**Background**

Old pipelines have to be cut up and lifted off the seabed. A rental company that equips decommissioning vessels needs a subsea pipe recovery and cutting tool: a crane-hung beam that grips a pipeline, saws it through and lifts the piece. It goes to a different vessel and field each time. A remotely operated vehicle (ROV) steadies and powers it.

**Goals**

- Handle pipe from 50 to 406 mm outside diameter, with walls up to 36.5 mm, in pieces up to 20 m long.
- Lift 16 t. Allow for twice the static load offshore.
- Cut the largest pipe within 30 minutes, with progress visible to the ROV's camera.
- Pick pipe up from soft or hard seabed.
- Keep hold of the pipe if the oil supply is lost, and while a jammed saw is freed.
- Let the crew take the saw off on deck, for jobs that only need lifting.

**Constraints**

- Supply is hydraulic only: 60 L/min at 210 bar, 300 bar at most, through hot stabs to API 17H. There is no electrical supply.
- Whatever the ROV holds or docks against bears 2.2 kN (ISO 13628-8).
- Mass in air: 6,000 kg, without slings.
- Length: at most 13.5 m assembled. It must break down into lengths of 5 m or less for road transport.
- It works submerged in seawater at any depth that the ROV reaches.
- Volume is four a year. The maker is a steel fabricator with a machine shop. The volume pays for no moulds or dies, and the long weldments don't fit on its milling machines.

## Design

## What the pipe asks for

The payload is 16,000 × 9.81 = 157 kN, or 314 kN at twice the static load. The heaviest pipe weighs π × 0.370 × 0.0365 × 7,850 = 333 kg/m, so 20 m of it is 6.7 t. The full 16 t is for shorter, coated or filled pieces.

## Two grabs, with the saw outside them

One central grab is simpler, but a piece whose centre is 0.5 m off turns it with 157 × 0.5 = 78 kNm. Two grabs 10.5 m apart carry that as a small difference in load.

A saw between the grabs would leave each half on one grab. Outside the near grab, it frees a piece that both still hold. The saw's own clamp holds the line that stays behind.

The beam is an I section, 406 mm deep and wide. A closed box is stiffer in torsion, but its inside can't be repainted and the grab bolts would be out of reach. The slings normally pull above the grabs, so the payload hardly bends the beam. Inner padeyes allow other rigging. There, counting the payload alone, the far grab hangs 2.19 m outboard: 78.5 × 2.19 = 172 kNm. Over a section modulus of 4.16 × 10⁶ mm³ that is 41 MPa, or 83 MPa at double load.

The flanges are 25.4 mm thick; at 38.1 mm the beam would weigh 0.85 t more, and the tool would miss its 6,000 kg. At double load each of a grab's four bolts pulls with 43 kN, the grab's own weight included, 127 mm from the web. Over the bolts' pitch of 260 mm that bends the flange to 43,000 × 127 / 27,960 = 195 MPa, under its yield.

Two joints make three modules, the longest about 4.3 m. Slung from the inner padeyes at double load, a joint bears 2 × 172 = 344 kNm from the payload. The tool's far end, an estimated 1.55 t at 1.8 m, adds 2 × 15.2 × 1.8 = 55 kNm, which makes 399 kNm. The near end, with the saw, comes to about 390. The four top M24 bolts alone would take 399 / 0.453 / 4 = 220 kN each, and they yield at 600 × 353 = 212 kN. But the inner bolts share by their distance from the lower flange, which leaves the top ones 399 × 0.453 / 1.081 = 167 kN.

These bolts stand 59 mm outside the flange. They would bend a 31.75 mm joint plate to 4 × 167,000 × 59 / 74,600 = 528 MPa, past its yield. The plates are therefore 50.8 mm thick, which brings it down to 4 × 167,000 × 59 / 191,000 = 206 MPa and needs no gussets.

## Jaws that hold without oil

Each grab has two jaws, which press the pipe up into a V seat. A cylinder from the body to each jaw would let one jaw arrive first and push the pipe aside. Instead, two 100 mm cylinders float between the jaws' levers, and a crossed link makes the jaws swing alike.

At 8 t on the largest pipe, each jaw bears 78.5 / (2 × sin 55°) = 48 kN at a lever of 0.558 m, which is 26.7 kNm. The cylinders give 330 kN × 0.154 m = 50.7 kNm at 210 bar. The load therefore needs 111 bar, and 221 bar at double load. Load-holding valves lock that oil in.

If one jaw meets a rock, the link carries about 318 kN. That is 83 MPa in its 76 × 50 mm waist, but far more round the eyes. The timing lugs' eyes reach an estimated 620 MPa at 210 bar, so tines, lugs, link and cheeks are 450 HB wear steel.

## A disc that clears the pipe

A wire saw is lighter, but a closing cut traps the wire. A reciprocating blade needs the pipe's width plus its stroke, with guides on both sides. A stiff disc can be drawn straight back out.

The disc must pass 406 mm of pipe while its hub stays above. With a 78 mm hub radius, 11 mm above the pipe and 25 mm past it, the blade is 1,040 mm across. The drive must clear the pipe too. A 1,000 cm³ orbital motor, 157 mm square, does so and drives the spindle directly at 60 rpm, without a gearbox.

| Axis | Needs | Has |
|---|---|---|
| Grab, each jaw | 26.7 kNm at 8 t | 50.7 kNm at 210 bar |
| Spindle | 406 × 8 mm × 0.5 mm/s × 8 J/mm³ = 13 kW, 2.1 kNm | 2.7 kNm running, 3.3 at stall |
| Feed, 450 mm | 10 kN chosen for cutting | 9.8 kN at a reduced 50 bar; 28 kN lifting |
| Saw clamp | about 29 kN of lifted line, estimated | 29 kN at 195 bar, 32 at 210, estimated |

The spindle figure takes the whole pipe width as steel and assumes 8 J/mm³ for thin chips.

Feed and cutting force load the blade with about 11 kN. The bearing next to it takes 11 × 119 / 70 = 19 kN, against a dynamic rating of roughly 80 kN. Two 12 mm dowels hold the motor against stall: 3,300 / (2 × 0.080) = 20.6 kN each, 183 MPa.

The carriage slides on two 60 mm stainless bars in greased bronze bushes. Ball rails would rust. One bar is located by fit bolts; the other is set from the carriage, which takes up the weldment's error.

## A saw that comes off

The saw's upper lugs drop over two tapered pins on an adapter, so it stays on before its four lock bolts are in. One lug has a round hole and the other a slot. Shims of up to 9.5 mm let all four lugs land.

## Materials and making

At four a year everything is cut from plate, bar and tube. Plate parts stay flat where they can. Accurate bores are made in small pieces before welding, or drilled and reamed in jigs afterwards.

| Pieces | Material | Process |
|---|---|---|
| Flanges, webs | S355 | sawn from wide flats, welded |
| Saw frame, adapter, panel | S355 | laser cut, welded; stab bracket bent |
| Cheeks, tines, lugs, link, clamp jaws | wear steel 450 HB | thermally cut, bored |
| Jaw hubs | S355 tube | turned and ground; honed in line after welding |
| Carriage | S355 block | milled, seats ground |
| Pins of grabs, clamp and feed; spindle | 42CrMo4, nickel plated | turned or ground |
| Bushes | phosphor bronze | turned |
| Guide bars, manifold, blade cap | stainless 316 | ground; milled; laser cut |
| ROV bars | S355 tube | mitred, welded |

Cylinders, motor, blade, bearings, valves, stabs, gauges, anodes and rigging are bought.

## Oil, hoses and the ROV

Three receptacles on the beam serve the grabs and park a stab. Two on the saw serve motor, feed and clamp. A sequence valve starts the feed only after the clamp has shut. The clamp opens through a line of its own, so the blade can be lifted while the pipe stays held.

The motor's two 25 mm hoses hang in free loops beside the pipe. A compensator keeps the motor's case and bearings slightly above sea pressure. Hollows flood. A pointer on the carriage shows the depth of cut.

The worst ROV bar is the far one. All 2.2 kN on one leg, 788 mm out, gives 1,733 Nm / 5,913 mm³ = 293 MPa, under the 355 MPa yield.

## Building and servicing

Weld, drill and paint the modules, then bolt them together. Build each linkage aside, lift it into its cheeks, shim and pin it, and bolt the grab under the beam. Fit panel, lines, bars and adapter.

In the saw, run the carriage from end to end before tightening the second bar. Then add clamp, feed, motor, blade and hoses, and hang the saw. Spare bolt rows let a grab move inboard. With the saw off its adapter, the blade comes off with six bolts. The motor hoses have swivel nuts.

## Check against the brief

| Target | Verdict |
|---|---|
| Pipe 50 to 406 mm | Met by jaw travel: a 50 mm pipe takes 38° of the 42.5° that the jaws can close past the largest; grip on 50 mm pipe to be tested |
| 16 t, double load | Met at the grabs, 221 of 300 bar, and at the beam's joints from either padeyes, 167 of 212 kN a bolt, if the load is shared evenly; proof load to follow |
| 20 m pieces | Met for bare pipe: cut at the saw, 92% of 6.7 t hangs on the far grab, 6.1 t of its 8 t. Slings must suit the offset centre |
| Cut in 30 min | To be tested; 406 mm at 30 mm/min is 14 min. The pointer shows progress |
| Soft and hard seabed | Missed on hard ground: an estimated 47 to 75 kN a grab, depending on friction, against 78.5 kN. Stronger cylinders would need heavier jaws and links, and shorter pieces wouldn't spare the near grab, which also lifts uncut line. So a question to the buyer: may lifting bags raise such pipe first, so that the jaws close under it without load? This stays open until the answer is in. For soft ground, the force to dig the tines in is still to be worked out and tried |
| Hold without oil; free a jam | Met at the grabs by load-holding valves, 221 of 300 bar at double load; the separate release line keeps the clamp shut while a jam is freed. Met for the saw clamp at static load, about 29 kN, but missed at double load until it gets the larger cylinders below: its valves relieve at an estimated 45 kN, against 2 × 29 = 58 kN of lifted line |
| Saw removable | Met: four lock bolts, hoses unplugged at the stabs |
| Oil supply, API 17H stabs | Met: 60 L/min at 210 bar; cylinders and valves rated 300 bar |
| ROV load 2.2 kN | Met in the bars, 293 MPa at worst. Missed in the far bars' 12.7 mm lugs: the same 1,733 Nm / 4,570 mm³ = 379 MPa, past yield. They must be 15.88 mm thick, which gives 243 MPa; all welded lugs to be tested. The stab panel and the saw's stab bracket, where the ROV docks, must still be worked out for this load |
| 6,000 kg | Not shown yet: the beam section is 233 kg/m × 11.1 m = 2.6 t and all the rest an estimated 3.2 t, so 5.8 t. The larger clamp cylinders must fit into the 0.2 t that is left; to be added up piece by piece before release, then weighed |
| 13.5 m; 5 m lengths | Met: 12.2 m over the stab handles; about 4.3 m |
| Seawater at depth | To be tested; hollows flood and the motor case is compensated |

Two more points are open. The clamp has almost no margin over the lifted line at 195 bar. Its cylinders must grow from 63 to 80 mm bore, to hold 45 × (80 / 63)² = 73 kN against the 58 at double load; to make room, the saw's front plate must move outward, as the blade runs close behind the back one. Jaws and pins have to be checked for the higher force. Play and bending in the slide may move the blade's rim an estimated 0.2 to 0.5 mm, out of 0.825 mm of side clearance. The blade's run-out can take 0.25 mm more, which leaves under 0.1 mm at worst. A trial cut must show whether it rubs; if so, it needs wider tips.

I haven't yet put the larger clamp cylinders or the thicker far lugs into the model that follows. Both hold up its release: without the cylinders a load could fall.

design.py (build123d, millimetres) builds the pieces and their assembly, and ends with product, the parts list, where each made piece names the folder of its shop programs. Its other words: bodies: what moves as one, the first standing still; joins: how the copies of a body hold; joints: a tree, each at 0 in the pose drawn; stops: copies that meet at the end of a range; loops: pins that close a linkage; cables: drawn only; order: each copy with the way it comes from, and how far; show: about six seconds of the product at work; stands: false if it is held, hung or bolted down; mounted: what a wall, door or bench holds; carries: the load of its use; yearly: how many are made in a year; spec: the ratings, loads, sizes and flows of such a product; drives: what moves each axis; tools: tool points with their payload. Part 1 of 5:

FILE: design.py
"""Twin recovery and cutting system: a crane-hung beam with two hydraulic pipe grabs and a detachable chop saw."""

import math
from collections import defaultdict, namedtuple

from build123d import *


# x runs across the beam and y along it from the saw's outer face; heights count from the underside of the jaws as they hold the pipe.
SIDES = (-1, 1)
Boss = namedtuple("Boss", "x y r")  # a circle that an outline wraps round; a plain (x, y, r) is a rounded corner

# Stock plate and metric threads
T3, T5, T6, T10, T13, T16, T19, T25, T32, T38, T51, T76 = 3.04, 4.76, 6.35, 9.53, 12.7, 15.88, 19.05, 25.4, 31.75, 38.1, 50.8, 76.2
PITCH = {6: 1, 8: 1.25, 10: 1.5, 12: 1.75, 16: 2, 20: 2.5, 24: 3}
TAP_DRILL = {6: 5, 8: 6.8, 10: 8.5, 12: 10.2, 16: 14, 20: 17.5, 24: 21}
CLEAR = {6: 6.6, 8: 9, 10: 11, 12: 13.5, 16: 17.5, 20: 22, 24: 25}
# Across flats, head, nut
HEXAGON = {6: (10, 4, 5.2), 8: (13, 5.3, 6.8), 10: (16, 6.4, 8.4), 12: (18, 7.5, 10.8), 16: (24, 10, 14.8), 20: (30, 12.5, 18), 24: (36, 15, 21.5)}
NYLON_NUT = {12: 14.9, 16: 19.1, 20: 22.8, 24: 27.1}  # ISO 7040, with its collar
LARGE_WASHER = {8: (8.4, 24, 2), 10: (10.5, 30, 2.5), 20: (21, 60, 4)}  # ISO 7093
LOCK_WASHER = {12: (13, 19.5, 2), 16: (17, 25.4, 3), 24: (25.3, 39, 3.2)}  # wedge-lock pairs, DIN 25201
FLOOD_D = 8  # every hollow floods
END_PLAY = 1

# The pipe: 16 inch, schedule 140
PIPE_D, PIPE_WALL, PIPE_Z, PIPE_Y, PIPE_LENGTH = 406.4, 36.5, 340, 118, 11400

# Beam: three modules, each an I section welded from wide flats
BEAM_W, WEB_H, BEAM_Z, FLANGE_T, WEB_T = 406.4, 355.6, 940, T25, T25
BEAM_H = WEB_H + 2 * FLANGE_T
BEAM_MID, BEAM_TOP = BEAM_Z + BEAM_H / 2, BEAM_Z + BEAM_H
ADAPTER_Y = 150
BEAM_START, BEAM_JOINTS, BEAM_END = ADAPTER_Y + T19, (3340, 7640), 11570
MODULES = {"Near": (BEAM_START + T25, BEAM_JOINTS[0] - T51), "Middle": (BEAM_JOINTS[0] + T51, BEAM_JOINTS[1] - T51),
           "Far": (BEAM_JOINTS[1] + T51, BEAM_END - T25)}
GRAB_Y = {"Near": 417, "Far": 10940}
MIDDLE_BAY = (BEAM_JOINTS[1] - BEAM_JOINTS[0]) / 4
STIFFENERS = {"Near": (GRAB_Y["Near"], 1720, 2860), "Middle": tuple(BEAM_JOINTS[0] + k * MIDDLE_BAY for k in (1, 2, 3)),
              "Far": (8280, 9580, 10340, GRAB_Y["Far"])}
STIFFENER_X, SNIPE = 198, 25
LINE_X, LINE_Z, LINE_HOLE = 45, 28, 26  # the two lines to the far grab, from the web's middle
UNION, UNION_HEX, UNION_TAIL = (24, 1.5, 116), (32, 10), (20, 35)  # bulkhead unions part the lines at the beam's joints
JOINT_W, JOINT_H, JOINT_R = 444, 610, 35
INNER_BOLTS = [(x, z) for x in (-140, 140) for z in (-105, 0, 105)]
OUTER_BOLT_Z = 262
OUTER_BOLTS = [(x, z) for x in (-165, -55, 55, 165) for z in (-OUTER_BOLT_Z, OUTER_BOLT_Z)]
JOINT_DOWEL, JOINT_DOWEL_X, JOINT_DOWEL_SLIP, JOINT_DOWEL_DEPTH = (20, 40), 110, 20.2, 21  # in blind holes
# Spare rows let a grab move inboard
GRAB_BOLT_X, GRAB_BOLT_PITCH, GRAB_ROWS = 140, 260, {"Near": (0, 1, 2, 7, 8), "Far": (-3, -2, -1, 0, 1)}
PADEYES = {"Near": (GRAB_Y["Near"], 2370), "Far": (8750, GRAB_Y["Far"])}
PADEYE_BASE, PADEYE_H, PADEYE_R, PADEYE_HOLE = 380, 150, 100, 53  # for a 25 t bow shackle
LIFTING_LUG_BASE, LIFTING_LUG_H, LIFTING_LUG_R, LIFTING_LUG_HOLE = 150, 50, 42, 30
STAND_Y, STAND_LOBE, STAND_HOLE = 9860, Boss(290, -165, 105), 50
ANODES = {"Near": (1200, 2300), "Middle": (4950, 6030), "Far": (8900, 9950)}  # on the +x side of the web
ANODE, ANODE_STRAP, ANODE_PITCH = (300, 90, 50), (400, 40, 6), 360
LINE_CLAMPS = {"Near": (2300,), "Middle": (3880, 5300, 6350, 7100), "Far": (9300,)}
LINE_D, MOTOR_HOSE_D, STAB_HOSE_D, DRAIN_HOSE_D, FEED_TUBE_D, PILOT_HOSE_D, GAUGE_HOSE_D, STUB = 14, 25, 19, 12, 12, 10, 6, 12

# ROV bars: mitred tube on two-bolt feet
BAR_D, BAR_WALL, CAGE_POST_D = 41.275, 7.938, 34.925  # the wall bears the 2.2 kN of ISO 13628-8
FOOT_LENGTH, FOOT_W, FOOT_PITCH, FOOT_T = 170, 60, 110, {"Bar foot": T10, "Frame foot": T16}
NUT_PLATE = (150, 44)  # behind the cage's feet
FRAME_SPAN, HANDLE_SPAN, CAGE_SPAN = 580, 545, 1018
NEAR_FRAME_Y, NEAR_FRAME_DROP, NEAR_FRAME_X = 1770, 34, 560
FAR_FRAME_Y, FAR_FRAME_DROP, FAR_FRAME_X = 9725, (FRAME_SPAN - BEAM_H) / 2, 810
TAIL_FRAME_Y, TAIL_FRAME_Z, TAIL_FRAME_X = BEAM_END + 62, 945, 690
HANDLE_Y, HANDLE_X = 247, 770
CAGE_Z, CAGE_REACH, CAGE_POST_X, CAGE_POST_Y, CAGE_GUSSET = (878, 1654), 450, 425, -385, 150

# Hot stab panel
PANEL_X, PANEL_Y, PANEL_LAP = -500, (660, 1150), 70
PANEL_FLOOR, PANEL_ROOF = BEAM_Z + FLANGE_T, BEAM_TOP
PANEL_H, PANEL_LENGTH = PANEL_ROOF - PANEL_FLOOR - T6, PANEL_Y[1] - PANEL_Y[0]
PANEL_DEPTH, PANEL_RIM = -PANEL_X - T10 - BEAM_W / 2 - 5, 42
PANEL_MID = (sum(PANEL_Y) / 2, PANEL_FLOOR + T6 + PANEL_H / 2)
PANEL_BOLTS = [(-BEAM_W / 2 + PANEL_LAP / 2, PANEL_MID[0] + k * 165) for k in SIDES]
PANEL_NOTCH = 56  # round the grab's spare bolt hole, for its washer and a socket
PANEL_SCREW_Z = (-150, 0, 150)
PANEL_STABS, PANEL_GAUGE = [(k * 158, -71) for k in (-1, 0, 1)], (80, 99)

# Hot stabs, ISO 13628-8 / API 17H, and gauges
STAB_BORES, RECEPTACLE_D, RECEPTACLE_LENGTH, RECEPTACLE_FLANGE, RECEPTACLE_PCD, RECEPTACLE_HOLE = (43, 35), 78, 170, (112, 8), 96, 80
STAB_BODY, STAB_FLATS, STAB_PIN, STAB_JOINT, STAB_HANDLE = (62, 75), 55, (5, 12), (58, 32), (105, 120, 12)
STAB_PORTS = (-72, -138, -32)  # two working ports, and a third for the motor's drain or the clamp's release
STAB_SEALS, SEAL_CORD, SEAL_GROOVE, SEAL_SPAN = (38, 30), 3, 4, 20  # O-rings on either side of each port
RECEPTACLE_VENT = 6  # through both walls at the step between the two bores, so that no water is shut in between the seals
STAB_THREAD, STAB_SPOT, STAB_NIPPLE = (18, 1.5, 12), (29, 35.5), (24, 8, 20)  # ISO 9974 M18 x 1.5, each with a hose nipple or a plug
GAUGE_CASE, GAUGE_BEZEL, GAUGE_DIAL, GAUGE_HOLE = (100, 40), (126, 12), 96, 102
GAUGE_TICKS, GAUGE_SWEEP = 21, 270  # one for each 20 bar
O_RING, O_RING_SQUEEZED = (108, 3), 2.3  # under each gauge
GUARD, GUARD_PITCH, GUARD_T, GUARD_WINDOW = 168, 140, T10, 104

# Grabs
# The pivots stand high enough for the timing link to clear growth on the pipe, and wide enough for each tip to pass the other hub
PIVOT_X, PIVOT_Z, PIVOT_D = 485, 620, 76
HUB_TUBE, HUB_SEAT, HUB_SEAT_DEPTH = (146.05, 31.75), 88, 77
LUG_BORE, TINE_BORE, HUB_PLAY = 145.5, 140, 0.2  # bored, on the hub's ground seats; each tine stands against a shoulder
HUB_D, TINE_SEAT, HUB_BORE = LUG_BORE - HUB_PLAY, TINE_BORE - HUB_PLAY, HUB_TUBE[0] - 2 * HUB_TUBE[1]
PIVOT_BUSH_FLANGE, PIVOT_BUSH_LENGTH = (110, 4.5), 75
SADDLE_X, SADDLE_Z = 250, BEAM_Z - T25
SEAT_ANGLE, SEAT_X, SEAT_R = 25, 250, 195  # the round crown keeps the top of every pipe level with the saw's seat
CHEEK_BOSS, CHEEK_SHOULDER_Z, GRAB_RIB_X, GRAB_RIB_H = 80, 850, 115, 50
SEAT_APEX = PIPE_Z + (PIPE_D / 2 + 0.1) / math.cos(math.radians(SEAT_ANGLE))
HUB_BOSS, TINE_GRIP_ANGLE, TINE_HOLE, TINE_SPOT_FACE = 100, 235, 46, (72, 2)
TINE_BACK = [(-530, 455, 300), (-300, 160, 300), (-110, 0, 200), (15, 0, 260)]
TINE_TIP = [(205, 66, 4), (202, 76, 4), (130, 79, 200)]  # with a flat ramp, to get under a 50 mm pipe on hard ground
TINE_THROAT, TINE_NECK, TINE_FLAT = (-262, 450, 200), (-385, 646, 60), (-150, 125)
LEVER_R, LEVER_ANGLE, LEVER_BOSS, LUG_BOSS, LEVER_PIN_D, LEVER_GAP = 160, 74, 53, 64, 66, 62
LEVER_PIN_FLAT, LEVER_KEEPER, LEVER_KEEPER_PITCH, PIN_SPACER_SIZE = 23, (46, 90), 54, (67, 85)
LINK_T, LINK_DEPTH, LINK_EYE, TIMING_ACCESS = T76, 50, 64, 78
TIMING_BUSH_D, TIMING_BUSH_FLANGE, TIMING_BUSH_LENGTH = 74, (88, 4), 36
TIMING_HALF = (LINK_T + END_PLAY) / 2 + TIMING_BUSH_FLANGE[1] + T25  # to the timing lugs' outer faces
# Each jaw has an inner tine at one end and an outer tine at the other, so that two like jaws pass each other
TINE_GAP, JAW_FILLET = 18, 12  # the gap takes the weldments' lean, and the fillets on both faces of every tine and lug
RAM_Y, INNER_TINE = TIMING_HALF + LEVER_GAP / 2, TIMING_HALF + LEVER_GAP
OUTER_TINE = INNER_TINE + T38 + TINE_GAP
JAW_FACES = (-INNER_TINE - T38, OUTER_TINE + T38)
HUB_HALF = math.ceil(JAW_FACES[1] + JAW_FILLET + 1.5)
CHEEK_Y = HUB_HALF + PIVOT_BUSH_FLANGE[1] + END_PLAY / 2 + T3  # with a shim at each end of the hub
LEVER_EYE = (LEVER_R * math.cos(math.radians(LEVER_ANGLE)), LEVER_R * math.sin(math.radians(LEVER_ANGLE)))  # from the left pivot
LEVER_X, GRAB_RAM_Z = PIVOT_X - LEVER_EYE[0], PIVOT_Z + LEVER_EYE[1]
TIMING_LENGTH, TIMING_SLOPE = 2 * math.hypot(LEVER_X, LEVER_EYE[1]), math.degrees(math.atan2(LEVER_EYE[1], LEVER_X))
GRAB_SHUT, GRAB_OPEN = -42.5, 38  # the ends of the cylinders' stroke, from a 406 mm pipe: past a 50 mm pipe, and open to pass over the largest
PIVOT_PIN_LENGTH = 2 * (CHEEK_Y + T25) + END_PLAY
LEVER_PIN_LENGTH = JAW_FACES[1] - JAW_FACES[0] + 2 * T10 + END_PLAY
PIN_PLAY, BUSH_GRIP, PIN_TAP_DEPTH, PIN_EDGE = 0.15, 0.09, 22, 0.3
JIG_PLAY = 0.25  # more play in the holes of cheeks, tines and lugs, which are bored loose and then welded up on mandrels
PIVOT_KEEPER_D, TIMING_KEEPER_D = 96, 74

# Hydraulic cylinders: shortest length between pins, and where the tube starts
Ram = namedtuple("Ram", "bore rod outer stroke shortest start cap piston gland eye_bore eye_d eye_w")
GRAB_RAM = Ram(100, 56, 115, 402, 710, 138, 16, 42, 40, TIMING_BUSH_D, 2 * LEVER_BOSS, LEVER_GAP - 2)
CLAMP_RAM = Ram(63, 36, 73, 180, 473, 45, 20, 45, 55, 35, 64, 75)
FEED_RAM = Ram(50, 28, 60, 450, 741, 40, 20, 45, 45, 25, 48, 67)

# Saw adapter
FRAME_X = 550
POST, POST_WALL, POST_R, POST_Z = 127, 15.875, 25, (860, 1616)
POST_X, POST_Y = FRAME_X - POST / 2, BEAM_START + POST / 2
RAIL, RAIL_WALL, RAIL_R = 76.2, 6.35, 12
ADAPTER_OUTLINE = [(300, BEAM_Z + 5), (400, POST_Z[0]), (FRAME_X, POST_Z[0]), (FRAME_X, POST_Z[1])]
ADAPTER_WINDOWS = [(-390, 1410, 390, 1525), (250, 1010, 390, 1340), (-390, 1010, -250, 1340)]
HANGER_X, HANGER_Y, LOCK_X, LOCK_Y, STOWED_Y = 629, (5, 215), 595, 172, 70  # 1,258 mm over the saw's lugs
CAP_Y, CAP_X, LEDGE_END = (142, 330), 690, 305  # the front edges stand 4 clear of the saw's side plates
CAP_TONGUE, HANG_PIN_AT = (578, 100), (600, 122)  # the saw's upper lugs drop over two tapered pins
HANG_PIN_D, HANG_PIN_SEAT, HANG_PIN_H, HANG_PIN_TAPER = 21, 16, 42, (6, 16)
GUSSET_Y, GUSSET_H, STOP_W, STOP_H = 198, 165, 110, 30
# Saw and adapter may each be off as weldments are: a slot, wide holes, gaps and a shim under each lug take it up
MOUNT_FLOAT, STOP_GAP, HANGER_SHIM = 4, 3, (56, T5)
HANGER_SEATS = (POST_Z[0], POST_Z[1] + T16)
HANGER_Z = [z + HANGER_SHIM[1] for z in HANGER_SEATS]
PAD, PAD_SCREWS = (130, 110), [(y, z) for y in (-40, 40) for z in (-36, 36)]
PAD_Y = HANGER_Y[0] + PAD[0] / 2
PAD_DOWEL, PAD_DOWELS = (16, 24), [(0, k * 36) for k in SIDES]  # they take the shear off the screws

# Saw frame: two plates with the clamp between them, and the blade behind
PLATE_GAP = 76.2
BACK_Y, GAP_Y = T13 + PLATE_GAP, T13 + PLATE_GAP / 2
TOWER_X, TOWER_Z, TOWER_FOOT, SHOULDER_Z, SIDE_Z, SIDE_Y = 380, 2040, 1400, 1780, 705, 138
CLAMP_PIVOT, CLAMP_ANCHOR, STAY = (317, 466), (280, 1030), (210, 526)
CHEEK_KNEE, CHEEK_TIP, V_FOOT, V_TOP = (410, 640, 25), Boss(*CLAMP_PIVOT, 52), (285, 424), (150, 502)
SLOT_X, SHELF_Z, SEAT_Z, RIB_REACH = V_TOP[0], 1360, PIPE_Z + PIPE_D / 2 + 0.8, 50
SEAT_PAD = (140, 80, 6)
BRIDGE_Z = SEAT_Z + SEAT_PAD[2]
BRIDGE_TOP = BRIDGE_Z + T19
WINDOW_X, TOP_WINDOW, MID_WINDOW_Z = 295, (1785, 1990), (1410, 1700)
SIDE_WINDOWS = [(385, 1400, 465, 1705), (220, 1185, 465, 1320)]
LOW_WINDOW = [(465, 1105, 20), (345, 1105, 25), (342, 990, 50), (222, 905, 25), (222, 645, 25), (465, 752, 20)]
SPINDLE_SLOT, BRIDGE_NOTCH = (95, 1200), (110, 5)
SAW_ANODE_Z = (MID_WINDOW_Z[1] + TOP_WINDOW[0]) / 2  # behind the back plate
RIGGING_HOLE, RIGGING_HOLE_AT = 12, (207, 597)
SPINE_X, SPINE_Y, SPINE_POST, SPINE_BEAM = 35, -350, 60, 85
SPINE_OUTER = SPINE_X + T10
HEAD_OUTLINE = [(SPINE_OUTER, SPINE_Y - T13), (SPINE_OUTER, -225, 40), (138, -190, 30), (142, -70, 60), (200, -10, 60), (TOWER_X, -10, 8),
                (TOWER_X, BACK_Y + T10)]
SHELF_OUTLINE = [(SPINE_OUTER, SPINE_Y), (62, -285, 80), (182, -185, 50), (186, -75, 80), (262, -15, 10), (262, BACK_Y)]
KEEL_Z, KEEL_END, KEEL_STEP, NOSE_Z = 1290, -22, (-200, -270), 1245
NOSE_PLATE, NOSE_BOLT_AT, NOSE_BOLT_LENGTH = (-SPINE_OUTER, -450, 112, -270), (-20, -307), 65
TOP_LUG, NOSE_LUG, SMALL_LUG_HOLE = Boss(-85, 62, 30), Boss(-412, 36, 28), 20  # for 3.25 t bow shackles
TOP_LUG_BASE, NOSE_LUG_H = (-175, 5), 125
PLUMB_EYE = Boss(-35, 32, 28)  # over the saw's centre of gravity: the top shackle goes here to hang it plumb for fitting
CLOSER_LENGTH, CLOSER_EYE = 112, 35
CLOSER_ANGLE = math.degrees(math.atan2(SIDE_Z - CHEEK_KNEE[1], FRAME_X - CHEEK_KNEE[0]))
BRACKET_X, BRACKET_Z, BRACKET_TAB, BRACKET_SCREWS = 195, (1635, 1758), (25, 1395), (1715, 1660)
EAR_X, EAR_ANGLE, EAR_R, EAR_LENGTH, EAR_STAB = 55, 33, 15, 140, 74
SAW_GAUGE = (-105, 1487)
FRAME_PIN_D, FRAME_PIN_END, FRAME_PIN_FLAT, FRAME_PIN_FLOAT, KEEPER_D, KEEPER_PCD = 35, 28, 11, 0.4, 86, 64
VALVE_EAR, VALVE_BLOCK, VALVE_AT, VALVE_PITCH = (-130, 580, 680), (66, 42, 80), (-92, 630), 50
HOSE_CLAMP, HOSE_CLAMP_PITCH, HOSE_COVER_T = (67, 30, 37), 36, 5  # twin clamp DIN 3015-3: length, width, height
HOSE_CLAMP_AT, HOSE_GUIDE_W = (-258, -48, 800), 44  # the hoses' loops roll beside the largest pipe, not over it
HOSE_BEND, LOOP_Z = 100, (600, 575)  # the least radius of 5/8 inch 350 bar hose, ISO 18752, and the loops' lowest points

# Saw clamp: its jaws stand folded into the cheeks
CLAMP_CRANK, CLAMP_CRANK_ANGLE, CLEVIS_PIN_D, CLEVIS = 120, 218, 25, (50, 54, 98)
CLAMP_SHUT, CLAMP_ON_PIPE, CLAMP_OPEN = -1, 72, 96  # shut and open are the ends of the cylinder's stroke
JAW_T, JAW_HUB, JAW_SEAT, JAW_CRANK_BOSS = T32, 46, 43, 30
CLEVIS_BUSH, BOUGHT_BUSH_GRIP = (CLEVIS_PIN_D, 33, 30), 0.04
JAW_BLADE = [(10, -52, 60), (175, -32, 300), (303, 58, 5), (297, 74, 5), (175, 18, 200)]  # it hooks 39 degrees under the largest pipe
CRANK_PIN = (CLAMP_CRANK * math.cos(math.radians(CLAMP_CRANK_ANGLE)), CLAMP_CRANK * math.sin(math.radians(CLAMP_CRANK_ANGLE)))
JAW_BUSH_D, STAY_D = 52, 20

# Feed and spindle
# At full feed the blade is 25 past the largest pipe, and hub and motor stand 10 above it; at home the blade is 19 above it
SPINDLE_Z, FEED_DOWN, FEED_UP = 965, -333, 117
GUIDE_X, GUIDE_Y, GUIDE_BORE, GUIDE_PLAY, GUIDE_SEAT, GUIDE_BUSH_LENGTH = 96, 40, 60, 0.06, 70, 45
GUIDE_D = GUIDE_BORE - GUIDE_PLAY
WIPER = (GUIDE_D, GUIDE_SEAT, 5)  # in the seat's mouth, before each bush
FIT_BOLT, FIT_SEAT_DEPTH = (21, 29.5, 60), 16  # DIN 609 M20: its shank locates each end of the left bar in reamed holes
GUIDE_LENGTH, GUIDE_TAP_DEPTH, GUIDE_EDGE, GUIDE_WAY, GUIDE_NIPPLE_Z = SHELF_Z - BRIDGE_TOP - T3, 49, 0.4, 63, 195
CARRIAGE_X, CARRIAGE_Y, CARRIAGE_Z = 137, (-15, 85), (-60, 265)
MOTOR_PAD_Y, MOTOR_PAD_Z = (-40, -3), (-75, 80)  # it hangs down in front of the bridge
FEED_Y, FEED_PIN_Z, FEED_WINDOW = -54, 2000, (2 * SPINE_X, 118)
FEED_LUG, FEED_LUG_TOP, FEED_LUG_SCREWS, FEED_STUD = (130, 60, 85), 177, [(x, z) for x in (-42, 42) for z in (112, 157)], (20, 28)
BEARING, CUP_W, BEARING_GAP, BEARING_Y = (65, 100, 23), 17.5, 24, -6  # ISO 355 32013X, back to back
BEARING_END = BEARING_Y + 2 * BEARING[2] + BEARING_GAP
BEARING_SEAT, BEARING_RIB = BEARING[1] - 0.02, 91  # M7; the cups' back faces bear on a rib of the carriage between them
RIB_Y = (BEARING_Y + BEARING[2], BEARING_END - BEARING[2])
SEAL, SEAL_Y, LOCK_NUT = (75, BEARING[1], 10), BEARING_END + 4, (65, 85, 12, 2)
CIRCLIP_GROOVE, CIRCLIP = (102.4, 0.9), (94.4, 0.76)  # a flat-wire ring keeps the seal in
# Involute spline DIN 5480, 50 x 2 x 24 teeth, 30 degrees, flat root and side fit
SPLINE_D, SPLINE_MODULE, SPLINE_TEETH, SPLINE_ANGLE, SPLINE_PLAY, SPLINE_Y, MOTOR_SHAFT_LENGTH = 50, 2, 24, 30, 0.1, (-22, 28), 62
PLUG, PLUG_HEAD, PLUG_TAP_DEPTH = (52, 1.5, 16), (60, 5), 20  # DIN 908
HUB_FLANGE, BLADE_Y, BLADE_PILOT, BLADE_PCD = (156, 22), 110, 80, 122
BLADE_BORE, BLADE_SCREWS, BLADE_DOWELS, BLADE_DOWEL, BLADE_DOWEL_SLIP, BLADE_DOWEL_DEPTH = BLADE_PILOT + 0.1, 6, 3, (16, 20), 16.2, 14
BLADE_D, BLADE_TEETH, GULLET, TIP, BRAZE_GAP = 1040, 72, 20, (6, 14, 8), 0.05  # tooth form and carbide tips
TIP_RELIEF, BLADE_SLOTS, BLADE_SLOT = 0.3, 6, (90, 3, 12)  # side relief; expansion slots: length, width, end hole
MOTOR, MOTOR_LENGTH, MOTOR_FLANGE_T = 157, 204, 22
MOTOR_SPIGOT, MOTOR_BOLTS, MOTOR_HOLE = (127, 12.7), 114.5, 14.3  # SAE J744 127-4 (SAE C, four bolts on 161.9)
# Two dowels, pressed into the pad, take the motor's torque off its screws; the flange is drilled and reamed for them in a jig
MOTOR_DOWEL, MOTOR_DOWELS, MOTOR_DOWEL_DEPTH, MOTOR_DOWEL_SLIP = (12, 30), [(k * 68, k * 42) for k in SIDES], 16, (12.2, 15)
MOTOR_SEAL, O_RING_GROOVE = (135, 3), 4  # in a groove of the motor's pad
MOTOR_BLOCK, MOTOR_PORTS, MOTOR_ELBOW_TURN = (24, 150, 172), [(35, 180), (35, 125)], 15
MOTOR_BLOCK_BOLTS = [(k * 63, z) for k in SIDES for z in (42, 188)]
POINTER_X, POINTER_R, POINTER_Z, POINTER_FLANGE = 117, 4, (95, 150), 46
POINTER_TIP = [(-290, 150), (-290, 100), (-385, 38), (-200, 38)]
POINTER_SCREWS = [(88, 110), (88, 135)]

# The saw's hydraulics
PORT = (22, 1.5, 14)  # ISO 9974 M22 x 1.5: thread and stud, sealed on a flat face
MANIFOLD, MANIFOLD_AT, MANIFOLD_PORTS, MANIFOLD_SCREWS, PORT_Z = (50, 170, 58), (-105, -90), (55, -18), (-44, -4, 36), 30
# The relief's cavity is the two-way size 10 (C-10-2), 7/8-14 UNF, with an SAE J1926 seat for the head's O-ring
RELIEF, RELIEF_MOUTH = (22.225, 1.814, 15.9), (23.9, 2.5, 15)  # thread, pitch, depth; the seat's diameter, depth and half angle
RELIEF_ROOM, RELIEF_SEAT, RELIEF_LEAD_IN = (20.5, 23.8), (15.875, 33.3), (1, 30)  # two steps' diameters and depths; a lead-in's width and half angle
RELIEF_PORT, GALLERY_D = (11, 18.2), 12  # the side port and its depth; the way from the nose to the near line
RELIEF_HEAD_SEAL, RELIEF_SEAL = (19.6, 2.46), (13.1, 1.78)  # AS568 -910 and -014, as stretched on the cartridge
CONE_END, CONE_SEAT, SWIVEL_NUT = (24, 1.5, 14), (18.3, 6, 12), (30, 12, 8)  # ISO 8434-1 16S: thread; mouth, depth, half angle; flats, thread, head
ADAPTOR_HEX, ADAPTOR_H = 27, {"Port adaptor": 10, "Long adaptor": 45}
COUPLINGS, COUPLING, OIL_WAY = [(-150, -80), (-150, -150)], (36, 235, 38), 12
ELBOW_OUT, ELBOW_DROP, HOSE_END = 41, 82, 60
STACK, STACK_Y, STACK_PITCH = (96, 120, 190), -205, (56, 90)
COMPENSATOR_X, COMPENSATOR_PITCH, COMPENSATOR_Z = -215, 50, 68
FEED_LINE_AT, FEED_RETURN_AT, DRAIN_AT, PILOT_HOLE = (92, -335), (172, -45), (-195, -32), 17

# Rigging: bolt, stock, jaw, inside length, bow, eye, the bolt's pitch, split pin. The slings end short of the crane's hook
Shackle = namedtuple("Shackle", "pin stock jaw length bow eye pitch split")
BIG_SHACKLE, SMALL_SHACKLE = Shackle(51, 44, 73, 178, 127, 110, 5, 8), Shackle(19, 16, 27, 60, 43, 40, 2.5, 4)
CHAIN_ANGLE, CHAIN_LINK, MASTER_LINK, CHAIN_LINKS = 63, (22, 66, 30), (36, 420, 110), 22  # stock, inside length, inside width
WIRE_ANGLE, WIRE_D, WIRE_LENGTH, THIMBLE, FERRULE = 60, 36, 4700, (36, 220, 100), (76, 170)

UP, DOWN = (Align.CENTER, Align.CENTER, Align.MIN), (Align.CENTER, Align.CENTER, Align.MAX)
X, Y, Z = Vector(1, 0, 0), Vector(0, 1, 0), Vector(0, 0, 1)


# Sketching and placing

def outline(corners):
    """A face through the corners: (x, y) is sharp, (x, y, r) rounded, and a Boss is wrapped."""
    spots = [Vector(c[0], c[1]) for c in corners]
    turn = math.copysign(1, sum(a.cross(b).Z for a, b in zip(spots, spots[1:] + spots[:1])))
    radii, runs = [c.r if isinstance(c, Boss) else 0 for c in corners], []
    for k, a in enumerate(spots):
        b, ra, rb = spots[(k + 1) % len(spots)], radii[k], radii[(k + 1) % len(spots)]
        lean, way = (ra - rb) / (b - a).length, (b - a).normalized()
        out = way * lean + way.cross(Z) * turn * math.sqrt(1 - lean**2)
        runs.append((a + out * ra, b + out * rb))
    with BuildSketch() as sketch:
        with BuildLine():
            for before, run, r in zip(runs[-1:] + runs, runs, radii):
                if r:
                    TangentArc(before[1], run[0], tangent=before[1] - before[0])
                Line(*run)
        make_face()
        for corner, spot in zip(corners, spots):
            if len(corner) == 3 and not isinstance(corner, Boss):
                fillet(sketch.vertices().sort_by_distance(spot)[0], corner[2])
    return sketch.sketch


def flipped(corners):
    return [Boss(-c.x, c.y, c.r) if isinstance(c, Boss) else (-c[0], *c[1:]) for c in corners]


def mirrored(half):
    return half + flipped([c for c in reversed(half) if c[0]])


def rectangle(x0, y0, x1, y1, r=0):
    return [(x, y, r) if r else (x, y) for x, y in ((x0, y0), (x1, y0), (x1, y1), (x0, y1))]


def polar(r, angle, centre=(0, 0)):
    return centre[0] + r * math.cos(math.radians(angle)), centre[1] + r * math.sin(math.radians(angle))


def ring(pcd, count, start=90, centre=(0, 0)):
    return [polar(pcd / 2, start + 360 * k / count, centre) for k in range(count)]


def square(pitch, centre=(0, 0)):
    return [(centre[0] + i * pitch / 2, centre[1] + k * pitch / 2) for i in SIDES for k in SIDES]


def holes(d, points):
    with Locations(*[tuple(p) for p in points]):
        Circle(d / 2, mode=Mode.SUBTRACT)


def windows(*outlines):
    for corners in outlines:
        add(outline(corners), mode=Mode.SUBTRACT)


def facing(point, way, x=None):
    return Location(Plane(Vector(point), x_dir=x, z_dir=way))


def bores(d, depth, places):
    with Locations(*places):
        Cylinder(d / 2, depth, align=DOWN, mode=Mode.SUBTRACT)


def tapped(d, depth, places, pitch=None):
    bores(d, depth, places)
    bores(d - pitch if pitch else TAP_DRILL[d], depth + 3 * (pitch or PITCH[d]), places)


def lead_ins(d, size, places):
    with Locations(*places):
        Cone(d / 2, d / 2 + size, size, align=DOWN, mode=Mode.SUBTRACT)


def revolved(profile):
    with BuildPart() as piece:
        with BuildSketch(Plane.XZ):
            Polygon(*profile, align=None)
        revolve(axis=Axis.Z)
    return piece.part


def across(y, t):
    """Stands a plate across the beam, from y to y + t."""
    return Pos(0, y + t, 0) * Rot(90, 0, 0)


def along(x):
    """Stands a plate along the beam, from x toward +x."""
    return facing((x, 0, 0), X, Y)


def beside(side, outer, t):
    return along(outer - t if side > 0 else -outer)


def turned_to(side):
    return Rot(0, 0, 0 if side > 0 else 180)


# Beam

def module_length(module):
    return MODULES[module][1] - MODULES[module][0]


def grab_bolts(module, rows=(0, 1)):
    return [(side * GRAB_BOLT_X, GRAB_Y[module] + (row - 0.5) * GRAB_BOLT_PITCH) for row in rows for side in SIDES]


def anode_screws(y):
    return [(y + k * ANODE_PITCH / 2, 0) for k in SIDES]


def flange(module, points=()):
    with BuildPart() as piece:
        with BuildSketch():
            Rectangle(BEAM_W, module_length(module), align=(Align.CENTER, Align.MIN))
            for size, group in points:
                holes(size, [(x, y - MODULES[module][0]) for x, y in group])
        extrude(amount=FLANGE_T)
    return piece.part


def make_near_top_flange():
    return flange("Near", points=[(12, PANEL_BOLTS)])


def make_near_bottom_flange():
    return flange("Near", points=[(CLEAR[24], grab_bolts("Near", GRAB_ROWS["Near"])), (12, PANEL_BOLTS)])


def make_middle_flange():
    return flange("Middle")


def make_far_top_flange():
    return flange("Far")


def make_far_bottom_flange():
    return flange("Far", points=[(CLEAR[24], grab_bolts("Far", GRAB_ROWS["Far"]))])


def web(module):
    start = MODULES[module][0]
    with BuildPart() as piece:
        with BuildSketch():
            Rectangle(module_length(module), WEB_H, align=(Align.MIN, Align.CENTER))
            holes(12, [p for y in ANODES[module] for p in anode_screws(y - start)])
            holes(8, [(y - start, 0) for y in LINE_CLAMPS[module]])
        extrude(amount=WEB_T)
    return piece.part


def make_near_web():
    return web("Near")


def make_middle_web():
    return web("Middle")


def make_far_web():
    return web("Far")


def make_joint_plate():
    with BuildPart() as piece:
        with BuildSketch():
            RectangleRounded(JOINT_W, JOINT_H, JOINT_R)
            holes(CLEAR[24], INNER_BOLTS + OUTER_BOLTS)
            holes(LINE_HOLE, [(i * LINE_X, k * LINE_Z) for i in SIDES for k in SIDES])
        extrude(amount=T51)
        for side, d in zip(SIDES, (JOINT_DOWEL_SLIP, JOINT_DOWEL[0])):
            bores(d, JOINT_DOWEL_DEPTH, [facing((side * JOINT_DOWEL_X, OUTER_BOLT_Z, 0), -Z)])
    return piece.part


def make_end_plate():
    with BuildPart() as piece:
        with BuildSketch():
            Rectangle(BEAM_W, BEAM_H)
            holes(CLEAR[24], INNER_BOLTS)
        extrude(amount=T25)
    return piece.part


def make_stiffener():
    root, high = WEB_T / 2, WEB_H / 2
    with BuildPart() as piece:
        with BuildSketch():
            add(outline([(root, SNIPE - high), (root + SNIPE, -high), (STIFFENER_X, -high), (STIFFENER_X, high), (root + SNIPE, high),
                         (root, high - SNIPE)]))
            holes(LINE_HOLE, [(LINE_X, k * LINE_Z) for k in SIDES])
        extrude(amount=T19)
    return piece.part


def lug(base, high, r, hole, t):
    toe = high / 5
    with BuildPart() as piece:
        with BuildSketch():
            add(outline(mirrored([(base / 2, 0), (base / 2, toe), Boss(0, high, r)])))
            holes(hole, [(0, high)])
        extrude(amount=t)
    return piece.part


def make_padeye():
    return lug(PADEYE_BASE, PADEYE_H, PADEYE_R, PADEYE_HOLE, T51)


def make_lifting_lug():
    return lug(LIFTING_LUG_BASE, LIFTING_LUG_H, LIFTING_LUG_R, LIFTING_LUG_HOLE, T19)


def make_stand_lug():
    """Pins the beam to its deck skid."""
    with BuildPart() as piece:
        with BuildSketch():
            add(outline([(GRAB_BOLT_X / 2, 0), (GRAB_BOLT_X / 2, -SNIPE), STAND_LOBE, (STAND_LOBE.x, 0, SNIPE)]))
            holes(STAND_HOLE, [STAND_LOBE[:2]])
        extrude(amount=T19)
    return piece.part


# ROV bars

FOOT_HOLES = [(k * FOOT_PITCH / 2, 0) for k in SIDES]


def foot(name):
    with BuildPart() as piece:
        with BuildSketch():
            SlotOverall(FOOT_LENGTH, FOOT_W)
            holes(CLEAR[16], FOOT_HOLES)
        extrude(amount=FOOT_T[name])
    return piece.part


def make_bar_foot():
    return foot("Bar foot")


def make_frame_foot():
    return foot("Frame foot")


def make_nut_plate():
    with BuildPart() as piece:
        with BuildSketch():
            RectangleRounded(*NUT_PLATE, 8)
            holes(16, FOOT_HOLES)
        extrude(amount=T19)
    return piece.part


def bar(length, mitres, d=BAR_D):
    """Tube along Z. A mitred end is longest at +X; a bar with two has flood holes on the opposite side."""
    with BuildPart() as piece:
        with BuildSketch(Plane.XY.offset(-BAR_D if mitres == 2 else 0)):
            Circle(d / 2)
            Circle(d / 2 - BAR_WALL, mode=Mode.SUBTRACT)
        extrude(amount=length + mitres * BAR_D)
        if mitres:
            split(bisect_by=Plane((0, 0, length), z_dir=(-1, 0, 1)), keep=Keep.BOTTOM)
        if mitres == 2:
            split(bisect_by=Plane((0, 0, 0), z_dir=(1, 0, 1)), keep=Keep.TOP)
            bores(FLOOD_D, BAR_D / 2, flood_holes(length))
    return piece.part


def flood_holes(length):
    return [facing((-BAR_D / 2, 0, z), -X) for z in (4 * BAR_D, length - 4 * BAR_D)]


LEG_LENGTH = {"Near frame leg": NEAR_FRAME_X - T13 / 2 - T16, "Far frame leg": FAR_FRAME_X - T13 / 2 - T16,
              "Tail frame leg": TAIL_FRAME_X - T13 / 2 - T16,
              "Handle leg": HANDLE_X - FRAME_X - T10, "Cage arm": CAGE_REACH - T10}
CAGE_POST_LENGTH = CAGE_Z[1] - CAGE_Z[0] - T6


def make_near_frame_leg():
    return bar(LEG_LENGTH["Near frame leg"], 1)


def make_far_frame_leg():
    return bar(LEG_LENGTH["Far frame leg"], 1)


def make_tail_frame_leg():
    return bar(LEG_LENGTH["Tail frame leg"], 1)


def make_handle_leg():
    return bar(LEG_LENGTH["Handle leg"], 1)


def make_cage_arm():
    return bar(LEG_LENGTH["Cage arm"], 1)


def make_frame_upright():
    return bar(FRAME_SPAN, 2)


def make_handle_upright():
    return bar(HANDLE_SPAN, 2)


def make_cage_rail():
    return bar(CAGE_SPAN, 2)


def make_cage_post():
    return bar(CAGE_POST_LENGTH, 0, CAGE_POST_D)


def make_cage_gusset():
    """Fills the cage's corner; its origin is the post's axis."""
    x, y = (CAGE_SPAN - BAR_D) / 2 - CAGE_POST_X, -CAGE_REACH + BAR_D / 2 - CAGE_POST_Y
    with BuildPart() as piece:
        with BuildSketch():
            add(outline([(x - SNIPE / 2, y), (x, y + SNIPE / 2), (x, y + CAGE_GUSSET - 2 * SNIPE), Boss(0, 0, BAR_D - 6), (x - CAGE_GUSSET, y)]))
            holes(2 * FLOOD_D, [(0, 0)])
        extrude(amount=T6)
    return piece.part


def bar_lug(high):
    with BuildPart() as piece:
        with BuildSketch():
            add(outline(mirrored([(FOOT_LENGTH / 2, 0), (FOOT_LENGTH / 2, high + FOOT_W / 2, FOOT_W / 2)])))
            holes(CLEAR[16], [(x, high) for x, _ in FOOT_HOLES])
        extrude(amount=T13)
    return piece.part


def make_low_bar_lug():
    return bar_lug(NEAR_FRAME_DROP)


def make_high_bar_lug():
    return bar_lug(FRAME_SPAN - BEAM_H - NEAR_FRAME_DROP)


def make_far_bar_lug():
    return bar_lug(FAR_FRAME_DROP)


def make_tail_lug():
    out, high = TAIL_FRAME_Y - BEAM_END, (FRAME_SPAN + FOOT_LENGTH) / 2
    with BuildPart() as piece:
        with BuildSketch():
            add(outline(rectangle(0, -high, out + FOOT_W / 2, high)))
            fillet(vertices().group_by(Axis.X)[-1], FOOT_W / 2)
            holes(CLEAR[16], [(out, k * FRAME_SPAN / 2 + z) for k in SIDES for z, _ in FOOT_HOLES])
        extrude(amount=T13)
    return piece.part


# Hot stab panel

def stab_seat(centre):
    holes(RECEPTACLE_HOLE, [centre])
    holes(6, ring(RECEPTACLE_PCD, 3, centre=centre))


def gauge_seat(centre):
    holes(GAUGE_HOLE, [centre])
    holes(8, square(GUARD_PITCH, centre))


PANEL_SCREWS = [(k * (PANEL_LENGTH - T13) / 2, z) for k in SIDES for z in PANEL_SCREW_Z]


def make_panel_face():
    with BuildPart() as piece:
        with BuildSketch():
            RectangleRounded(PANEL_LENGTH + 2 * T6, PANEL_H + 2 * T6, T6)
            holes(CLEAR[6], PANEL_SCREWS)
            for centre in PANEL_STABS:
                stab_seat(centre)
            gauge_seat(PANEL_GAUGE)
        extrude(amount=T10)
    return piece.part


def make_panel_frame():
    with BuildPart() as piece:
        with BuildSketch():
            Rectangle(PANEL_DEPTH, PANEL_H)
            RectangleRounded(PANEL_DEPTH - 2 * PANEL_RIM, PANEL_H - 2 * PANEL_RIM, 25, mode=Mode.SUBTRACT)
        extrude(amount=T13)
        tapped(6, 12, [facing((-PANEL_DEPTH / 2, z, T13 / 2), -X) for z in PANEL_SCREW_Z])
    return piece.part


def make_panel_deck():
    """Roof and floor; each laps a flange of the beam."""
    with BuildPart() as piece:
        with BuildSketch():
            add(outline(rectangle(PANEL_X + T10, -PANEL_LENGTH / 2, PANEL_LAP - BEAM_W / 2, PANEL_LENGTH / 2)))
            fillet(vertices().group_by(Axis.X)[-1], 15)
            holes(CLEAR[12], [(x, y - PANEL_MID[0]) for x, y in PANEL_BOLTS])
            with Locations(*[(0, y - PANEL_MID[0]) for x, y in grab_bolts("Near", GRAB_ROWS["Near"]) if x < 0 and PANEL_Y[0] < y < PANEL_Y[1]]):
                SlotCenterToCenter(2 * GRAB_BOLT_X, PANEL_NOTCH, mode=Mode.SUBTRACT)
        extrude(amount=T6)
    return piece.part


def make_gauge_guard():
    with BuildPart() as piece:
        with BuildSketch():
            RectangleRounded(GUARD, GUARD, 14)
            holes(GUARD_WINDOW, [(0, 0)])
            holes(CLEAR[8], square(GUARD_PITCH))
        extrude(amount=GUARD_T)
    return piece.part


def sleeve(bore, d, length, edge=0.5):
    """A bore that is only drilled keeps its edges."""
    outside = [(d / 2 - edge, 0), (d / 2, edge), (d / 2, length - edge), (d / 2 - edge, length)]
    if bore < 20:
        return [(bore / 2, 0), *outside, (bore / 2, length)]
    return [(bore / 2 + edge, 0), *outside, (bore / 2 + edge, length), (bore / 2, length - edge), (bore / 2, edge)]


GUARD_LIFT = GAUGE_BEZEL[1] + O_RING_SQUEEZED
GUARD_SPACER = sleeve(CLEAR[8], 15, GUARD_LIFT)


def make_guard_spacer():
    return revolved(GUARD_SPACER)


# Grabs

def make_grab_saddle():
    with BuildPart() as piece:
        with BuildSketch():
            Rectangle(2 * SADDLE_X, 2 * (CHEEK_Y + T25))
            holes(24, [(x, y - GRAB_Y["Near"]) for x, y in grab_bolts("Near")])
        extrude(amount=T25)
    return piece.part


CHEEK_CLAMPS = [(k * SADDLE_X * 0.8, CHEEK_SHOULDER_Z - 100) for k in SIDES]  # tooling holes


def make_grab_cheek():
    """Its V is the pipe's seat."""
    seat_end = (SEAT_X, SEAT_APEX - SEAT_X * math.tan(math.radians(SEAT_ANGLE)), 30)
    with BuildPart() as piece:
        with BuildSketch():
            add(outline(mirrored([(0, SEAT_APEX, SEAT_R), seat_end, Boss(PIVOT_X, PIVOT_Z, CHEEK_BOSS), (SADDLE_X, CHEEK_SHOULDER_Z, 25),
                                  (SADDLE_X, SADDLE_Z)])))
            holes(PIVOT_D + JIG_PLAY, [(side * PIVOT_X, PIVOT_Z) for side in SIDES])
            holes(CLEAR[6], CHEEK_CLAMPS)
        extrude(amount=T25)
    return piece.part


def make_grab_rib():
    with BuildPart() as piece:
        with BuildSketch():
            Rectangle(2 * CHEEK_Y, GRAB_RIB_H, align=(Align.CENTER, Align.MAX))
        extrude(amount=T19)
    return piece.part


HUB_NIPPLE = facing((-HUB_D / 2, 0, RAM_Y), -X)
HUB_SHOULDERS, HUB_EDGE = (-INNER_TINE, OUTER_TINE), 0.2
HUB_OUTSIDE = [(TINE_SEAT / 2, -HUB_HALF + 1), (TINE_SEAT / 2, -INNER_TINE), (HUB_D / 2 - HUB_EDGE, -INNER_TINE), (HUB_D / 2, HUB_EDGE - INNER_TINE),
               (HUB_D / 2, OUTER_TINE - HUB_EDGE), (HUB_D / 2 - HUB_EDGE, OUTER_TINE), (TINE_SEAT / 2, OUTER_TINE), (TINE_SEAT / 2, HUB_HALF - 1)]


def make_jaw_hub():
    """It bears both cylinders' torque if its jaw alone is stopped."""
    ends = [facing((0, 0, k * HUB_HALF), k * Z) for k in SIDES]
    with BuildPart() as piece:
        add(revolved([(HUB_BORE / 2, -HUB_HALF), (TINE_SEAT / 2 - 1, -HUB_HALF), *HUB_OUTSIDE, (TINE_SEAT / 2 - 1, HUB_HALF),
                      (HUB_BORE / 2, HUB_HALF)]))
        bores(HUB_SEAT, HUB_SEAT_DEPTH, ends)
        lead_ins(HUB_SEAT, 1, ends)
        bores(8, HUB_D / 2, [HUB_NIPPLE])
    return piece.part


TIMING_EYE = (LEVER_EYE[0], -LEVER_EYE[1])
LEVER_KEEPER_X = -LEVER_PIN_FLAT - 0.3 - LEVER_KEEPER[0] / 2  # from the pin's axis
LEVER_KEEPER_SCREWS = [(LEVER_KEEPER_X - 4, k * LEVER_KEEPER_PITCH / 2) for k in SIDES]
TINE_TAPS = [polar(y, LEVER_ANGLE + 90, polar(LEVER_R + x, LEVER_ANGLE)) for x, y in LEVER_KEEPER_SCREWS]
TINE_HOLE_AT = (120, -245)  # takes a transport lashing
TINE_CLAMP = (285, -465)  # a tooling hole


def make_tine():
    """The left jaw's, about its pivot. The cylinders' pin works on its horn; its flat presses the pipe up into the cheeks' V."""
    touch = polar(PIPE_D / 2 + 0.1, TINE_GRIP_ANGLE, (0, PIPE_Z))
    flat = [(*polar(reach, TINE_GRIP_ANGLE + 90, touch), 200) for reach in reversed(TINE_FLAT)]
    corners = [(x + PIVOT_X, z - PIVOT_Z, r) for x, z, r in (*TINE_BACK, *TINE_TIP, *flat, TINE_THROAT, TINE_NECK)]
    with BuildPart() as piece:
        with BuildSketch():
            add(outline([Boss(*LEVER_EYE, LEVER_BOSS), Boss(0, 0, HUB_BOSS), *corners]))
            holes(TINE_BORE, [(0, 0)])
            holes(LEVER_PIN_D + JIG_PLAY, [LEVER_EYE])
            holes(10, TINE_TAPS)
            holes(CLEAR[6], [TINE_CLAMP])
            holes(TINE_HOLE, [TINE_HOLE_AT])
            holes(TIMING_ACCESS, [TIMING_EYE])  # for the timing pin and its driver
        extrude(amount=T38)
        bores(*TINE_SPOT_FACE, [facing((*TINE_HOLE_AT, 0), -Z), Pos(*TINE_HOLE_AT, T38)])
    return piece.part


def make_timing_lug():
    """A lever with a second arm below the pivot. The right jaw's takes the timing link there."""
    with BuildPart() as piece:
        with BuildSketch():
            for eye in (LEVER_EYE, TIMING_EYE):
                add(outline([Boss(0, 0, HUB_BOSS), Boss(*eye, LUG_BOSS)]))
            fillet(min(vertices(), key=lambda v: (abs(round(v.Y)), -v.X)), HUB_BOSS)
            holes(LUG_BORE, [(0, 0)])
            holes(LEVER_PIN_D + JIG_PLAY, [LEVER_EYE, TIMING_EYE])
        extrude(amount=T25)
    return piece.part

PIN_SPACER = sleeve(*PIN_SPACER_SIZE, OUTER_TINE - INNER_TINE)


def make_pin_spacer():
    """A boss on the outer tine, which keeps a cylinder's eye in its place on the lever pin."""
    return revolved(PIN_SPACER)


LINK_CLAMPS = [(k * TIMING_LENGTH / 3, 0) for k in SIDES]  # tooling holes
LINK_NIPPLES = [facing((k * (TIMING_LENGTH / 2 + LINK_EYE), 0, LINK_T / 2), k * X) for k in SIDES]


def make_timing_link():
    """Crosses from the left lever pin to below the right pivot, so that the jaws swing together. It bears both cylinders if one jaw is stopped."""
    end = TIMING_LENGTH / 2
    eyes = [(k * end, 0) for k in SIDES]
    with BuildPart() as piece:
        with BuildSketch() as sketch:
            Rectangle(TIMING_LENGTH, LINK_DEPTH)
            with Locations(*eyes):
                Circle(LINK_EYE)
            fillet([v for v in sketch.vertices() if end - LINK_EYE < abs(v.X) < end], LINK_EYE)
            holes(TIMING_BUSH_D, eyes)
            holes(CLEAR[8], LINK_CLAMPS)
        extrude(amount=LINK_T)
        bores(8, LINK_EYE, LINK_NIPPLES)
    return piece.part


def flanged_bush(bore, seat, length, flange, play=0, recess=None):
    """The flange lies below z = 0. The bore is turned larger by as much as it closes when the bush is pressed in."""
    r, inner = (seat + BUSH_GRIP) / 2, (bore + BUSH_GRIP + play) / 2
    mouth = -flange[1] + (recess[1] if recess else 0)
    pocket = [(recess[0] / 2, mouth), (recess[0] / 2, 0.5 - flange[1]), (recess[0] / 2 + 0.5, -flange[1])] if recess else []
    return [(flange[0] / 2 - 0.5, -flange[1]), (flange[0] / 2, 0.5 - flange[1]), (flange[0] / 2, 0), (r, 0), (r, length - 1.5), (r - 0.6, length),
            (inner + 0.8, length), (inner, length - 0.8), (inner, mouth + 0.8), (inner + 0.8, mouth), *pocket]


PIVOT_BUSH = flanged_bush(PIVOT_D, HUB_SEAT, PIVOT_BUSH_LENGTH, PIVOT_BUSH_FLANGE, 0.06)
TIMING_BUSH = flanged_bush(LEVER_PIN_D, TIMING_BUSH_D, TIMING_BUSH_LENGTH, TIMING_BUSH_FLANGE, 0.06)  # grease goes in between two


def make_pivot_bush():
    return revolved(PIVOT_BUSH)


def make_pivot_shim():
    """Its thickness is chosen on fitting, from 0 to twice that drawn, to suit the welded cheeks."""
    with BuildPart() as piece:
        with BuildSketch():
            Circle(PIVOT_BUSH_FLANGE[0] / 2)
            holes(PIVOT_D + 1, [(0, 0)])
        extrude(amount=T3)
    return piece.part


def make_timing_bush():
    return revolved(TIMING_BUSH)


def through_pin(d, length, thread, depth, edge):
    """Tapped at both ends."""
    with BuildPart() as piece:
        Cylinder(d / 2, length)
        chamfer(piece.edges().filter_by(GeomType.CIRCLE), edge)
        tapped(thread, depth, [facing((0, 0, k * length / 2), k * Z) for k in SIDES])
    return piece.part


def make_pivot_pin():
    return through_pin(PIVOT_D - PIN_PLAY, PIVOT_PIN_LENGTH, 12, PIN_TAP_DEPTH, PIN_EDGE)


LEVER_PIN_STEP = T10 + END_PLAY


def make_lever_pin():
    """The keepers bear on a step at each end, so that it turns only in the greased bushes."""
    with BuildPart() as piece:
        Cylinder((LEVER_PIN_D - PIN_PLAY) / 2, LEVER_PIN_LENGTH)
        chamfer(piece.edges().filter_by(GeomType.CIRCLE), 1)
        with Locations(*[(-LEVER_PIN_FLAT, 0, k * LEVER_PIN_LENGTH / 2) for k in SIDES]):
            Box(LEVER_PIN_D, LEVER_PIN_D, 2 * LEVER_PIN_STEP, align=(Align.MAX, Align.CENTER, Align.CENTER), mode=Mode.SUBTRACT)
    return piece.part


def keeper(d):
    with BuildPart() as piece:
        with BuildSketch():
            Circle(d / 2)
            holes(CLEAR[12], [(0, 0)])
        extrude(amount=T6)
    return piece.part


def make_pivot_keeper():
    return keeper(PIVOT_KEEPER_D)


def make_lever_keeper():
    """Its origin is the pin's axis."""
    with BuildPart() as piece:
        with BuildSketch():
            with Locations((LEVER_KEEPER_X, 0)):
                RectangleRounded(*LEVER_KEEPER, 6)
            holes(CLEAR[10], LEVER_KEEPER_SCREWS)
        extrude(amount=T10)
    return piece.part


def make_timing_keeper():
    return keeper(TIMING_KEEPER_D)


HEADED_PINS = {"Timing pin": (LEVER_PIN_D, 2 * TIMING_HALF + END_PLAY, 12), "Feed pin": (FEED_RAM.eye_bore, 2 * SPINE_OUTER + END_PLAY, 10),
               "Clevis pin": (CLEVIS_PIN_D, CLEVIS[1] + END_PLAY, 10)}  # diameter, grip, keeper screw
PIN_HEAD, KEEPER_TAP, CLEVIS_PIN_FLAT = (6, 4), 2, 13


def pin_profile(name):
    d, length, _ = HEADED_PINS[name]
    r, head = (d - PIN_PLAY) / 2, (d + PIN_HEAD[0]) / 2
    return [(0, -PIN_HEAD[1]), (head - 0.5, -PIN_HEAD[1]), (head, 0.5 - PIN_HEAD[1]), (head, 0), (r, 0), (r, length - 1), (r - 1, length),
            (0, length)]


def headed_pin(name):
    _, length, thread = HEADED_PINS[name]
    with BuildPart() as piece:
        add(revolved(pin_profile(name)))
        tapped(thread, KEEPER_TAP * thread, [Pos(0, 0, length)])
    return piece.part


def make_timing_pin():
    return headed_pin("Timing pin")


def make_feed_pin():
    return headed_pin("Feed pin")


def make_clevis_pin():
    """The flat on its head bears on a shoulder of the clevis, so that it turns only in the jaw's bush."""
    with BuildPart() as piece:
        add(headed_pin("Clevis pin"))
        with Locations((-CLEVIS_PIN_FLAT, 0, 0)):
            Box(CLEVIS_PIN_D, CLEVIS_PIN_D, PIN_HEAD[1], align=(Align.MAX, Align.CENTER, Align.MAX), mode=Mode.SUBTRACT)
    return piece.part


# Saw adapter

def make_adapter_plate():
    """Also guards the blade's inner side."""
    with BuildPart() as piece:
        with BuildSketch():
            add(outline(mirrored(ADAPTER_OUTLINE)))
            windows(*(rectangle(*w, 30) for w in ADAPTER_WINDOWS))
            holes(CLEAR[24], [(x, BEAM_MID + z) for x, z in INNER_BOLTS])
        extrude(amount=T19)
    return piece.part


def box_section(size, wall, r):
    with BuildSketch() as sketch:
        RectangleRounded(size, size, r)
        RectangleRounded(size - 2 * wall, size - 2 * wall, r - wall, mode=Mode.SUBTRACT)
    return sketch.sketch


POST_LENGTH, RAIL_LENGTH = POST_Z[1] - POST_Z[0], 2 * (FRAME_X - POST)
POST_TAPS = [facing((POST / 2, HANDLE_Y - POST_Y, POST_LENGTH / 2 + k * HANDLE_SPAN / 2 + z), X) for k in SIDES for z, _ in FOOT_HOLES]
RAIL_FLOODS = [facing((0, RAIL / 2, RAIL_LENGTH * k / 4), Y) for k in (1, 3)]
